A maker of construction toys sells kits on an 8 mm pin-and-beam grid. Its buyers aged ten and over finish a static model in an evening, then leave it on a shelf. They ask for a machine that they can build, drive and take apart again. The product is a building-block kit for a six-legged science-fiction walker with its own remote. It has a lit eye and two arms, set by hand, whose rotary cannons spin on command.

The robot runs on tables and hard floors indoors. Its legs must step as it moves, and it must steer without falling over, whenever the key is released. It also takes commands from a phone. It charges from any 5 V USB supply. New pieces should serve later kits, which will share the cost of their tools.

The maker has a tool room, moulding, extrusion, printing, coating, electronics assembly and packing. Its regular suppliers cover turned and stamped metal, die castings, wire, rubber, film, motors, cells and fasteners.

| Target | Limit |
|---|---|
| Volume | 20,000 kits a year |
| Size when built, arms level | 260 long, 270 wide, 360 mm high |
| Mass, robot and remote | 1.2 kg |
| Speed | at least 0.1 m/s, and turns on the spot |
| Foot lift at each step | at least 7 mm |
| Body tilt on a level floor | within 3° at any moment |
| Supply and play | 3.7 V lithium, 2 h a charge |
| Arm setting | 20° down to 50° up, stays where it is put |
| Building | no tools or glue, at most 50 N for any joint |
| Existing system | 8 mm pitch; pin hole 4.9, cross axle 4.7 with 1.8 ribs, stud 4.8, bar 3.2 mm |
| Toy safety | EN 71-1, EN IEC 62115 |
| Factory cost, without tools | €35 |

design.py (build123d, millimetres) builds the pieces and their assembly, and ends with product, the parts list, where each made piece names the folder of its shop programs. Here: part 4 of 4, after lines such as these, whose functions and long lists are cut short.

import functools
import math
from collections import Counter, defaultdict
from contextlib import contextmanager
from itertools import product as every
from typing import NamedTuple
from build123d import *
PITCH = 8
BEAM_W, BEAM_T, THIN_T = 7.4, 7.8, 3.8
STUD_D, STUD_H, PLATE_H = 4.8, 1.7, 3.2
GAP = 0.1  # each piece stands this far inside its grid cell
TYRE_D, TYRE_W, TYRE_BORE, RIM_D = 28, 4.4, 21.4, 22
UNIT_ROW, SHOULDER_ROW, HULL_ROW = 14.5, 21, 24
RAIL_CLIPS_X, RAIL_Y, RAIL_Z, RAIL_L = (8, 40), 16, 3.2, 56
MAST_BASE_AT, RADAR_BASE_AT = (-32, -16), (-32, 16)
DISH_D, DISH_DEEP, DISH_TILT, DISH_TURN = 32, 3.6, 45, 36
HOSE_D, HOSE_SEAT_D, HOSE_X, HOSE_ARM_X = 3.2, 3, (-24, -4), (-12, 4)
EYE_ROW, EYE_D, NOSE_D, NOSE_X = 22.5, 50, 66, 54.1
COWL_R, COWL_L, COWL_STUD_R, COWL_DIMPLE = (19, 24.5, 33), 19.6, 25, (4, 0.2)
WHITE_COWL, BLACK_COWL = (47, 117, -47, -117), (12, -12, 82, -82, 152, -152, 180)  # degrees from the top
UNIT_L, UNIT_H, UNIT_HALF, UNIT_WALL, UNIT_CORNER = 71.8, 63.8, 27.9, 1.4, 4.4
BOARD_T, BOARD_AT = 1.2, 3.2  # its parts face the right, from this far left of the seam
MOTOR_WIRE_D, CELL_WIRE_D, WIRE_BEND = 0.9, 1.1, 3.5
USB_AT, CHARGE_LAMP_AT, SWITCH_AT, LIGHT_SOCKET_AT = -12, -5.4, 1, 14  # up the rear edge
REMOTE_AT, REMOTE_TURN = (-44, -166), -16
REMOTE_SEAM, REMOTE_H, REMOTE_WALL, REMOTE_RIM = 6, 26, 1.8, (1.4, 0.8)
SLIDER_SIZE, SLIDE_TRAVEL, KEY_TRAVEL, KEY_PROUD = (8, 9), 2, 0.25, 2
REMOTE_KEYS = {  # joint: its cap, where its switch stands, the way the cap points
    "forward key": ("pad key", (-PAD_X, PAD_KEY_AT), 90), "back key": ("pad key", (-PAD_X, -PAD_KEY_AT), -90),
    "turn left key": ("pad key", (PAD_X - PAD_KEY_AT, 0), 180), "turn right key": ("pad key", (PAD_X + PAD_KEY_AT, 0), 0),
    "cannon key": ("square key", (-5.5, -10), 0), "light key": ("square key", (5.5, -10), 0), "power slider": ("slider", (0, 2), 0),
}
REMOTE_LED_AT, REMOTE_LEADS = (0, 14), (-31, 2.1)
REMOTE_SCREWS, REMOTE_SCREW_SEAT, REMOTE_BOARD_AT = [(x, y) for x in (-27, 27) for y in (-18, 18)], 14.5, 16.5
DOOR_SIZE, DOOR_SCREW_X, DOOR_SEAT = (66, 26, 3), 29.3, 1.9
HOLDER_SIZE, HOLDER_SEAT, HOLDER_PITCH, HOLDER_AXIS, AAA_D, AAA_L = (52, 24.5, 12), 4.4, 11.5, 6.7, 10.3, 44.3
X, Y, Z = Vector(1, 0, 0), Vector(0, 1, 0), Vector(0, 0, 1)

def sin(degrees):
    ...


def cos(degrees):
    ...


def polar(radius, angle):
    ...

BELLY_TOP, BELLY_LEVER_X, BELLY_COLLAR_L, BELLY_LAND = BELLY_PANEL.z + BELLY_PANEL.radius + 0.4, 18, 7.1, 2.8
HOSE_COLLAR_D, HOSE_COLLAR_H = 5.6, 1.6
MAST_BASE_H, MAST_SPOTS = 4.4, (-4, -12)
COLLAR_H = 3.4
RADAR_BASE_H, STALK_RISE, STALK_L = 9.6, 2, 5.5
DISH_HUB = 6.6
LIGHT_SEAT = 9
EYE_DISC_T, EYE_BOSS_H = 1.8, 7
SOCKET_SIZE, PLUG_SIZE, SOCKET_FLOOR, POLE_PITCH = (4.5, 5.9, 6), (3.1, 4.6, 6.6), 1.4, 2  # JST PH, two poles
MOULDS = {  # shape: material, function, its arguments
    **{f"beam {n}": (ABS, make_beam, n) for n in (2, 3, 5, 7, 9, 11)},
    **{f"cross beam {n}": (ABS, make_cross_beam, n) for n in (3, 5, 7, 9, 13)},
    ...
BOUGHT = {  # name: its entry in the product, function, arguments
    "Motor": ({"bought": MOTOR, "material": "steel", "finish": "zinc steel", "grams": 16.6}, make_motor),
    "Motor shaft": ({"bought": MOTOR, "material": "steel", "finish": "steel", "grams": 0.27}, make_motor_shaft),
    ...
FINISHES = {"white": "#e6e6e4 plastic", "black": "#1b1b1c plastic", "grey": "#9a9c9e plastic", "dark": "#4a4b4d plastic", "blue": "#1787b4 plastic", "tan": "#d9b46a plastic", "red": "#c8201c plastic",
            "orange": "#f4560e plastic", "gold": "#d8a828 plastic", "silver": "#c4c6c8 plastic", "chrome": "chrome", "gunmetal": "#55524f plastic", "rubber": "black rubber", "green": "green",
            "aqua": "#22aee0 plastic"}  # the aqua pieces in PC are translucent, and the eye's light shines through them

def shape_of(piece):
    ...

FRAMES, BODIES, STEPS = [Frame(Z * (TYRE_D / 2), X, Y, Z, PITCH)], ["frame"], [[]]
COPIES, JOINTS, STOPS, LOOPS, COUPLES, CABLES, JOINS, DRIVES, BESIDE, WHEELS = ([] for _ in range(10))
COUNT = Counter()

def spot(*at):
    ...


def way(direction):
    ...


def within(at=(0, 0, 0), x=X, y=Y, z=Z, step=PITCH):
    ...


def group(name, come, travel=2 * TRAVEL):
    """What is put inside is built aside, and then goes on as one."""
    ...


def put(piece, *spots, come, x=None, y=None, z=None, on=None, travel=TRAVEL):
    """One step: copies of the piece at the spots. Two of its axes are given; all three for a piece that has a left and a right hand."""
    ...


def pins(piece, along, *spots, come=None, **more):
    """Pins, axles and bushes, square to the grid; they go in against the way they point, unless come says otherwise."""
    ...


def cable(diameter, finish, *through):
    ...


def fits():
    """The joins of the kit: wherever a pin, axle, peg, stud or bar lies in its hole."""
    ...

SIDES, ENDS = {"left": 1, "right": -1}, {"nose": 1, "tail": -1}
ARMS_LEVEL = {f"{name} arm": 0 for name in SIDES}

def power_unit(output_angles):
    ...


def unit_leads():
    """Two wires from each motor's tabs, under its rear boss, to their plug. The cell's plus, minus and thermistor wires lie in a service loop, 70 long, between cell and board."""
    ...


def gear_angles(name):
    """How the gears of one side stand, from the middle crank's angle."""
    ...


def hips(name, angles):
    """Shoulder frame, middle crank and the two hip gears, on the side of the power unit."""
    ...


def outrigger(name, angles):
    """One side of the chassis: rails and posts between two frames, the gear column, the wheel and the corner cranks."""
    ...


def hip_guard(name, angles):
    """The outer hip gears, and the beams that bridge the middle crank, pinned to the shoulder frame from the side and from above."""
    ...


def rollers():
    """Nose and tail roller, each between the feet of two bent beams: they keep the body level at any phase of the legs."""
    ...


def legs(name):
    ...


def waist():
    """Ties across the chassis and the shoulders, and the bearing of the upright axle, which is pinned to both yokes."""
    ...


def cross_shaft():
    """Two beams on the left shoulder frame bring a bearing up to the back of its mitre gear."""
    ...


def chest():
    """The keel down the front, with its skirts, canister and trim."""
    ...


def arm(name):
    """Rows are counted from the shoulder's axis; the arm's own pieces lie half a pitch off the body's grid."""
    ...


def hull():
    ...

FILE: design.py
def roof():
    """In millimetres from the top of the hull's frames."""
    put("white roof", (0, 0, 0), x=X, z=Z, come=Z)
    with within((0, 0, BEAM_T), step=1):
        put("white spine", (0, 0, 0), x=X, z=Z, come=Z)
        for side in SIDES.values():
            put("black rail clip", *[(x, side * RAIL_Y, 0) for x in RAIL_CLIPS_X], y=Z, z=X, come=Z)
            put("black roof rail", (RAIL_CLIPS_X[1] + PLATE_H, side * RAIL_Y, RAIL_Z), x=X, z=Z, come=X, travel=RAIL_L)
        put("white mast base", (*MAST_BASE_AT, 0), x=X, z=Z, come=Z)
        antenna, mast = (Vector(*MAST_BASE_AT, MAST_BASE_H) + Y * y for y in MAST_SPOTS)
        put("white mast", mast, x=Z, z=X, come=Z)
        put("black antenna collar", antenna, x=X, z=Z, come=Z)
        put("gold antenna", antenna + Z * COLLAR_H, x=Z, z=X, come=Z)
        put("white radar base", (*RADAR_BASE_AT, 0), x=X, z=Z, come=Z)
        top, level = Vector(*RADAR_BASE_AT, RADAR_BASE_H), Vector(polar(1, DISH_TURN))
        aim, across = level * cos(DISH_TILT) + Z * sin(DISH_TILT), Z.cross(level)
        put("white radar stalk", top, x=level, y=Z, come=Z)
        put("chrome dish", top + Z * STALK_RISE + aim * STALK_L, x=across, z=aim, come=aim)
        put("aqua jewel", top + Z * STALK_RISE + aim * (STALK_L + DISH_HUB), x=aim, z=across, come=aim)


def eye():
    """In millimetres from the back of the nose plate; z is forward and y up."""
    put("white nose plate", (0, 0, 0), y=Y, z=Z, come=Z)
    with group("light", Z):
        put("aqua light holder", (0, 0, PLATE_H), x=Z, y=Y, come=Z)
        put("LED", (0, 0, PLATE_H + LIGHT_SEAT - 1), y=Y, z=Z, come=-Z, travel=3 * PITCH)
    for piece, angles in (("white wide cowl slope", WHITE_COWL), ("gunmetal narrow cowl slope", BLACK_COWL[:2]), ("black narrow cowl slope", BLACK_COWL[2:])):
        for angle in angles:
            put(piece, (*polar(COWL_STUD_R, 90 + angle), PLATE_H), y=Vector(polar(1, 90 + angle)), z=Z, come=Z)
    with within((0, 0, PLATE_H + COWL_L + GAP), step=1):
        put("aqua eye disc", (0, 0, 0), y=Y, z=Z, come=Z)
        for colour, angle in (("aqua", 0), ("black", 90), ("aqua", 180), ("black", 270)):
            put(f"{colour} rim tile", (0, 0, EYE_DISC_T), x=Vector(polar(1, angle)), z=Z, come=Z)
        put("aqua eye lens", (0, 0, EYE_BOSS_H), y=Y, z=Z, come=Z)
        put("white eye ring", (0, 0, EYE_BOSS_H), y=Y, z=Z, come=Z)


def light_lead():
    """From the socket at the back of the power unit, over the hull's upper cross beams, which keep it off the cross shaft, and down behind the nose plate to the LED."""
    with within((0, 0, UNIT_ROW), step=1):
        mouth = Vector(0.6 - UNIT_L / 2, BOARD_AT - SOCKET_SIZE[0] / 2, LIGHT_SOCKET_AT)
        put("Lead plug", mouth + X * (SOCKET_SIZE[2] - SOCKET_FLOOR), x=-Y, z=-X, come=-X)
        eye_z, led = (EYE_ROW - UNIT_ROW) * PITCH, NOSE_X + PLATE_H + LIGHT_SEAT - 5
        end, top = NOSE_X - 0.7, (HULL_ROW + 1 - UNIT_ROW) * PITCH + BEAM_W / 2 + 1.5
        route = [(-end, 4 * PITCH, Z), (-end, top - WIRE_BEND, Z), (WIRE_BEND - end, top, X), (end - WIRE_BEND, top, X), (end, top - WIRE_BEND, -Z), (end, eye_z + WIRE_BEND, -Z), (end + WIRE_BEND, eye_z, X)]
        for pole, finish in ((1, "red pvc"), (-1, "black pvc")):
            cable(1, finish, ("frame", mouth + Vector(-2, 0, pole), -X), *[("frame", (x, 0.6 * pole, up), heading) for x, up, heading in route], ("frame", (led, 1.2 * pole, eye_z), X))


def hoses(name):
    """Two ornamental hoses from the hull to each arm, with slack for the arm's range."""
    hull_y, hull_z, arm_y, arm_z = 2.5 * PITCH + BELLY_TOP + HOSE_COLLAR_H, (HULL_ROW - SHOULDER_ROW) * PITCH, 11 * PITCH, 2.5 * PITCH + STUD_H
    with within((0, 0, SHOULDER_ROW), step=1):
        for start, end in zip(HOSE_X, HOSE_ARM_X):
            cable(HOSE_D, "black rubber", ("frame", (start, hull_y, hull_z), Y), ("frame", (start, hull_y + 3, hull_z), Y), ("frame", (start - 4, 68, hull_z + 11), (0.1, 1, 0.3)),
                  (f"{name} arm", (end, arm_y, arm_z + 2), -Z), (f"{name} arm", (end, arm_y, arm_z), -Z))


def remote():
    """In millimetres from the middle of its underside; the user holds it from -Y."""
    board_top = REMOTE_BOARD_AT + BOARD_T
    BESIDE.append(put("white remote base", (0, 0, 0), x=X, z=Z, come=Z))
    put("Battery holder", (0, 0, HOLDER_SEAT + HOLDER_SIZE[2]), x=X, z=-Z, come=Z)
    caps = []
    with group("remote board", Z):
        board = put("green remote board", (0, 0, REMOTE_BOARD_AT), x=X, z=Z, come=Z)
        for name, (cap, at, toward) in REMOTE_KEYS.items():
            switch, axis, travel = ("Slide switch", Y, SLIDE_TRAVEL) if cap == "slider" else ("Key switch", -Z, KEY_TRAVEL)
            JOINTS.append({"name": name, "type": "slide", "on": "frame", "moves": name, "at": spot(*at, board_top), "axis": way(axis), "range": [0, travel]})
            JOINS.append([put(switch, (*at, board_top), x=X, z=Z, come=Z), board, "solder"])
            caps.append((name, cap, at, toward, put(switch + " stem", (*at, board_top), x=X, z=Z, come=None, on=name)))
    for name, cap, at, toward, stem in caps:
        JOINS.append([put(f"orange {cap}", (*at, REMOTE_H), x=Vector(polar(1, toward)), z=Z, come=Z, on=name), stem, "press"])
    put("white remote cover", (0, 0, 0), x=X, z=Z, come=Z, travel=3 * PITCH)
    put("Long screw", *[(*at, REMOTE_SCREW_SEAT) for at in REMOTE_SCREWS], x=X, z=-Z, come=-Z, travel=4 * PITCH)
    for side in SIDES.values():
        put("AAA cell", (-side * AAA_L / 2, side * HOLDER_PITCH / 2, HOLDER_SEAT + HOLDER_SIZE[2] - HOLDER_AXIS), x=Z, z=X * side, come=-Z, travel=3 * PITCH)
        cable(1, "red pvc" if side > 0 else "black pvc", ("frame", (-HOLDER_SIZE[0] / 2, side * REMOTE_LEADS[1], REMOTE_BOARD_AT - 5), -X), ("frame", (REMOTE_LEADS[0], side * REMOTE_LEADS[1], REMOTE_BOARD_AT), Z))
    put("white battery door", (0, 0, 0), x=X, z=Z, come=-Z)
    put("Door screw", *[(x, 0, DOOR_SEAT) for x in (-DOOR_SCREW_X, DOOR_SCREW_X)], x=X, z=-Z, come=-Z)


def build():
    """The whole model, in the order of the building instructions."""
    angles = {name: gear_angles(name) for name in SIDES}
    power_unit({name: angles[name]["drive"] for name in SIDES})
    unit_leads()
    for name, side in SIDES.items():
        with within(y=Y * side):
            hips(name, angles[name])
            with group(f"{name} outrigger", Y, travel=6 * PITCH):
                outrigger(name, angles[name])
            hip_guard(name, angles[name])
    waist()
    rollers()
    cross_shaft()
    chest()
    for name, side in SIDES.items():
        with within(y=Y * side):
            legs(name)
    for name, side in SIDES.items():
        with within((0, 0, SHOULDER_ROW), y=Y * side):
            arm(name)
    pins("blue long pin", Z, *[(x, y, 20.5) for x in (-4, 4) for y in (-2, 2)])
    put("white beam 5", (-4, -2, 21), (4, -2, 21), x=Y, z=Z, come=Z, travel=2.5 * PITCH)
    with group("hull", Z), within((0, 0, HULL_ROW)):
        hull()
    with group("eye", X), within((NOSE_X / PITCH, 0, EYE_ROW), x=Y, y=Z, z=X, step=1):
        eye()
    light_lead()
    with within((0, 0, HULL_ROW + 2.5), step=1):
        roof()
    for name, side in SIDES.items():
        with within(y=Y * side):
            hoses(name)
    with group("remote", Z), within(Vector(*REMOTE_AT, -TYRE_D / 2) / PITCH, x=Vector(polar(1, REMOTE_TURN)), y=Vector(polar(1, REMOTE_TURN + 90)), step=1):
        remote()


def copies(piece):
    return [copy.place * shape_of(piece) for copy in COPIES if copy.piece == piece]


def entry(piece):
    """A piece's line in the product; colours of one shape share its mould."""
    if piece in BOUGHT:
        return BOUGHT[piece][0]
    colour, shape = piece.lower().split(" ", 1)
    return {"folder": shape.replace(" ", "_"), "material": MOULDS[shape][0], "finish": FINISHES[colour]}


if __name__ == "__main__":
    build()
    assembly = Compound(children=[
        *copies("Black angled wishbone"),  # Black angled wishbone
        *copies("Gold antenna"),  # Gold antenna
        *copies("Black antenna collar"),  # Black antenna collar
        *copies("White arm beam"),  # White arm beam
        *copies("Dark arm cover"),  # Dark arm cover
        *copies("Black axle 10"),  # Black axle 10
        *copies("Black axle 2"),  # Black axle 2
        *copies("Black axle 3"),  # Black axle 3
        *copies("Black axle 4"),  # Black axle 4
        *copies("Black axle 5"),  # Black axle 5
        *copies("Black axle 6"),  # Black axle 6
        *copies("Black axle 7"),  # Black axle 7
        *copies("Aqua axle joiner"),  # Aqua axle joiner
        *copies("Gunmetal axle joiner"),  # Gunmetal axle joiner
        *copies("Silver axle joiner"),  # Silver axle joiner
        *copies("Blue axle pin"),  # Blue axle pin
        *copies("White back band"),  # White back band
        *copies("Black back fairing left"),  # Black back fairing left
        *copies("Black back fairing right"),  # Black back fairing right
        *copies("Black ball ornament"),  # Black ball ornament
        *copies("Gold ball ornament"),  # Gold ball ornament
        *copies("Silver ball ornament"),  # Silver ball ornament
        *copies("White battery door"),  # White battery door
        *copies("Black beam 11"),  # Black beam 11
        *copies("Black beam 2"),  # Black beam 2
        *copies("Black beam 3"),  # Black beam 3
        *copies("White beam 3"),  # White beam 3
        *copies("Black beam 5"),  # Black beam 5
        *copies("White beam 5"),  # White beam 5
        *copies("Black beam 7"),  # Black beam 7
        *copies("White beam 7"),  # White beam 7
        *copies("White beam 9"),  # White beam 9
        *copies("White belly panel left"),  # White belly panel left
        *copies("White belly panel right"),  # White belly panel right
        *copies("Black bent beam"),  # Black bent beam
        *copies("Black bush"),  # Black bush
        *copies("Grey bush"),  # Grey bush
        *copies("Chrome canister"),  # Chrome canister
        *copies("Aqua cannon rod"),  # Aqua cannon rod
        *copies("White cheek left"),  # White cheek left
        *copies("White cheek right"),  # White cheek right
        *copies("White chest plate"),  # White chest plate
        *copies("White cluster gear"),  # White cluster gear
        *copies("Black corner crank"),  # Black corner crank
        *copies("Black crank yoke"),  # Black crank yoke
        *copies("White cross beam 13"),  # White cross beam 13
        *copies("Black cross beam 3"),  # Black cross beam 3
        *copies("White cross beam 3"),  # White cross beam 3
        *copies("Black cross beam 5"),  # Black cross beam 5
        *copies("White cross beam 5"),  # White cross beam 5
        *copies("White cross beam 7"),  # White cross beam 7
        *copies("White cross beam 9"),  # White cross beam 9
        *copies("Chrome dish"),  # Chrome dish
        *copies("Red drive dog"),  # Red drive dog
        *copies("Aqua eye disc"),  # Aqua eye disc
        *copies("Aqua eye lens"),  # Aqua eye lens
        *copies("White eye ring"),  # White eye ring
        *copies("Dark foot"),  # Dark foot
        *copies("White frame 5x11"),  # White frame 5x11
        *copies("Black frame 5x7"),  # Black frame 5x7
        *copies("White frame 5x7"),  # White frame 5x7
        *copies("Grey gear 20"),  # Grey gear 20
        *copies("Grey gear 24"),  # Grey gear 24
        *copies("Black gear 28"),  # Black gear 28
        *copies("Grey gear 28"),  # Grey gear 28
        *copies("White gear 40"),  # White gear 40
        *copies("Dark gear plate left"),  # Dark gear plate left
        *copies("Dark gear plate right"),  # Dark gear plate right
        *copies("Black grille"),  # Black grille
        *copies("Aqua half bush"),  # Aqua half bush
        *copies("Black half bush"),  # Black half bush
        *copies("Grey half bush"),  # Grey half bush
        *copies("White heel beam"),  # White heel beam
        *copies("Gunmetal hilt"),  # Gunmetal hilt
        *copies("White hull panel left"),  # White hull panel left
        *copies("White hull panel right"),  # White hull panel right
        *copies("Aqua jewel"),  # Aqua jewel
        *copies("White knee bracket"),  # White knee bracket
        *copies("Dark knee plate"),  # Dark knee plate
        *copies("Aqua knee strip"),  # Aqua knee strip
        *copies("Black knuckle eye"),  # Black knuckle eye
        *copies("Black l beam"),  # Black l beam
        *copies("White l beam"),  # White l beam
        *copies("Aqua light holder"),  # Aqua light holder
        *copies("Black long pin"),  # Black long pin
        *copies("Blue long pin"),  # Blue long pin
        *copies("Black long thin link"),  # Black long thin link
        *copies("Green main board"),  # Green main board
        *copies("White mast"),  # White mast
        *copies("White mast base"),  # White mast base
        *copies("Black middle crank"),  # Black middle crank
        *copies("Grey mitre gear"),  # Grey mitre gear
        *copies("Tan mitre gear"),  # Tan mitre gear
        *copies("White motor pinion"),  # White motor pinion
        *copies("Gold muzzle"),  # Gold muzzle
        *copies("Black narrow cowl slope"),  # Black narrow cowl slope
        *copies("Gunmetal narrow cowl slope"),  # Gunmetal narrow cowl slope
        *copies("White nose plate"),  # White nose plate
        *copies("Black nose roller"),  # Black nose roller
        *copies("Orange output gear"),  # Orange output gear
        *copies("Orange pad key"),  # Orange pad key
        *copies("Black pin"),  # Black pin
        *copies("Blue pin"),  # Blue pin
        *copies("Tan pin"),  # Tan pin
        *copies("White radar base"),  # White radar base
        *copies("White radar stalk"),  # White radar stalk
        *copies("Black rail clip"),  # Black rail clip
        *copies("White remote base"),  # White remote base
        *copies("Green remote board"),  # Green remote board
        *copies("White remote cover"),  # White remote cover
        *copies("Grey ribbed tube"),  # Grey ribbed tube
        *copies("Aqua rim tile"),  # Aqua rim tile
        *copies("Black rim tile"),  # Black rim tile
        *copies("White roof"),  # White roof
        *copies("Black roof rail"),  # Black roof rail
        *copies("Aqua round tile"),  # Aqua round tile
        *copies("Gold round tile"),  # Gold round tile
        *copies("Red round tile"),  # Red round tile
        *copies("White round tile"),  # White round tile
        *copies("White shield left"),  # White shield left
        *copies("White shield right"),  # White shield right
        *copies("Gunmetal shin band"),  # Gunmetal shin band
        *copies("White shin fairing left"),  # White shin fairing left
        *copies("White shin fairing right"),  # White shin fairing right
        *copies("White shin frame"),  # White shin frame
        *copies("Black short thin link"),  # Black short thin link
        *copies("Gunmetal skirt left"),  # Gunmetal skirt left
        *copies("Gunmetal skirt right"),  # Gunmetal skirt right
        *copies("Orange slider"),  # Orange slider
        *copies("White spine"),  # White spine
        *copies("Orange square key"),  # Orange square key
        *copies("Black straight wishbone"),  # Black straight wishbone
        *copies("Black stud pin"),  # Black stud pin
        *copies("Blue stud pin"),  # Blue stud pin
        *copies("White tail fairing left"),  # White tail fairing left
        *copies("White tail fairing right"),  # White tail fairing right
        *copies("Black tail roller"),  # Black tail roller
        *copies("Grey thin mitre gear"),  # Grey thin mitre gear
        *copies("White tile 1"),  # White tile 1
        *copies("Black tile 3"),  # Black tile 3
        *copies("White toe"),  # White toe
        *copies("Dark turntable base"),  # Dark turntable base
        *copies("Dark turntable rotor"),  # Dark turntable rotor
        *copies("Gunmetal twin gun"),  # Gunmetal twin gun
        *copies("Rubber tyre"),  # Rubber tyre
        *copies("Grey unit shell left"),  # Grey unit shell left
        *copies("Grey unit shell right"),  # Grey unit shell right
        *copies("Grey wheel"),  # Grey wheel
        *copies("Tan wheel axle"),  # Tan wheel axle
        *copies("White wide cluster gear"),  # White wide cluster gear
        *copies("White wide cowl slope"),  # White wide cowl slope
        *copies("AAA cell"),  # AAA cell
        *copies("Battery holder"),  # Battery holder
        *copies("Cell pad"),  # Cell pad
        *copies("Cell plug"),  # Cell plug
        *copies("Cell socket"),  # Cell socket
        *copies("Door screw"),  # Door screw
        *copies("Friction ring"),  # Friction ring
        *copies("Gear pin"),  # Gear pin
        *copies("Key switch"),  # Key switch
        *copies("Key switch stem"),  # Key switch stem
        *copies("LED"),  # LED
        *copies("Lead plug"),  # Lead plug
        *copies("Lead socket"),  # Lead socket
        *copies("Lithium cell"),  # Lithium cell
        *copies("Long screw"),  # Long screw
        *copies("Motor"),  # Motor
        *copies("Motor shaft"),  # Motor shaft
        *copies("Power switch"),  # Power switch
        *copies("Power switch stem"),  # Power switch stem
        *copies("Short screw"),  # Short screw
        *copies("Slide switch"),  # Slide switch
        *copies("Slide switch stem"),  # Slide switch stem
        *copies("USB socket"),  # USB socket
    ])
    bodies = {name: [copy.name for copy in COPIES if copy.body == name] for name in ["frame", *(joint["moves"] for joint in JOINTS)]}
    product = {
        "name": "Building-block hexapod robot",
        "yearly": 20000,
        "pieces": {piece: entry(piece) for piece in COUNT},
        "bodies": bodies,
        "joins": fits() + JOINS,  # the kit's presses are friction fits that a hand pulls apart, and the cell's glue is foam tape
        "joints": JOINTS,
        "stops": STOPS,
        "loops": LOOPS,
        "couples": COUPLES,
        "drives": DRIVES,
        "rolls": {"along": [1, 0, 0], "wheels": WHEELS},
        "beside": BESIDE,
        # Rails: the lithium cell gives 3.7 V, 2 A at most (its protection board cuts above that), over the three-wire cell lead and a 1.5 A resettable fuse;
        #   the slide switch, which is the stop, turns a power MOSFET off and so cuts the motor drivers, the light and the controller's 3 V regulator (50 mA) from the cell;
        #   USB gives 5 V, 0.8 A to the charger, which reads the cell's thermistor; the remote has 3 V, 10 mA from two AAA cells over its holder's leads.
        # Left, right and cannon motor: each one bridge of a DRV8411 (4 A peak, with its own dead time), 100 nF and a two-wire lead with a keyed 2 A plug; 0.37 A running.
        #   With 0.36 ohms under each bridge the driver itself limits the 1.9 A of a stalled motor to 0.55 A. Idle or off, the bridges are open, so a pushed robot coasts.
        # Eye LED: a transistor and 47 ohms, 15 mA, over the light lead from the rear socket. There are no holding brakes or encoders.
        "cables": CABLES,
        "order": STEPS[0],
        "show": [{"move": {"roll": 246, "cannon drive": 0, **ARMS_LEVEL}, "light": True, "seconds": 2.5, "steady": True},
                 {"move": {"left arm": 45, "right arm": 45}, "seconds": 1},
                 {"move": {"roll": 0, "cannon drive": 1080, "left arm": 45, "right arm": 45}, "seconds": 2.5, "steady": True}],
        "spec": {"size": [229, 237, 321], "grams": 970, "volts": 3.7, "run_hours": 2},
    }
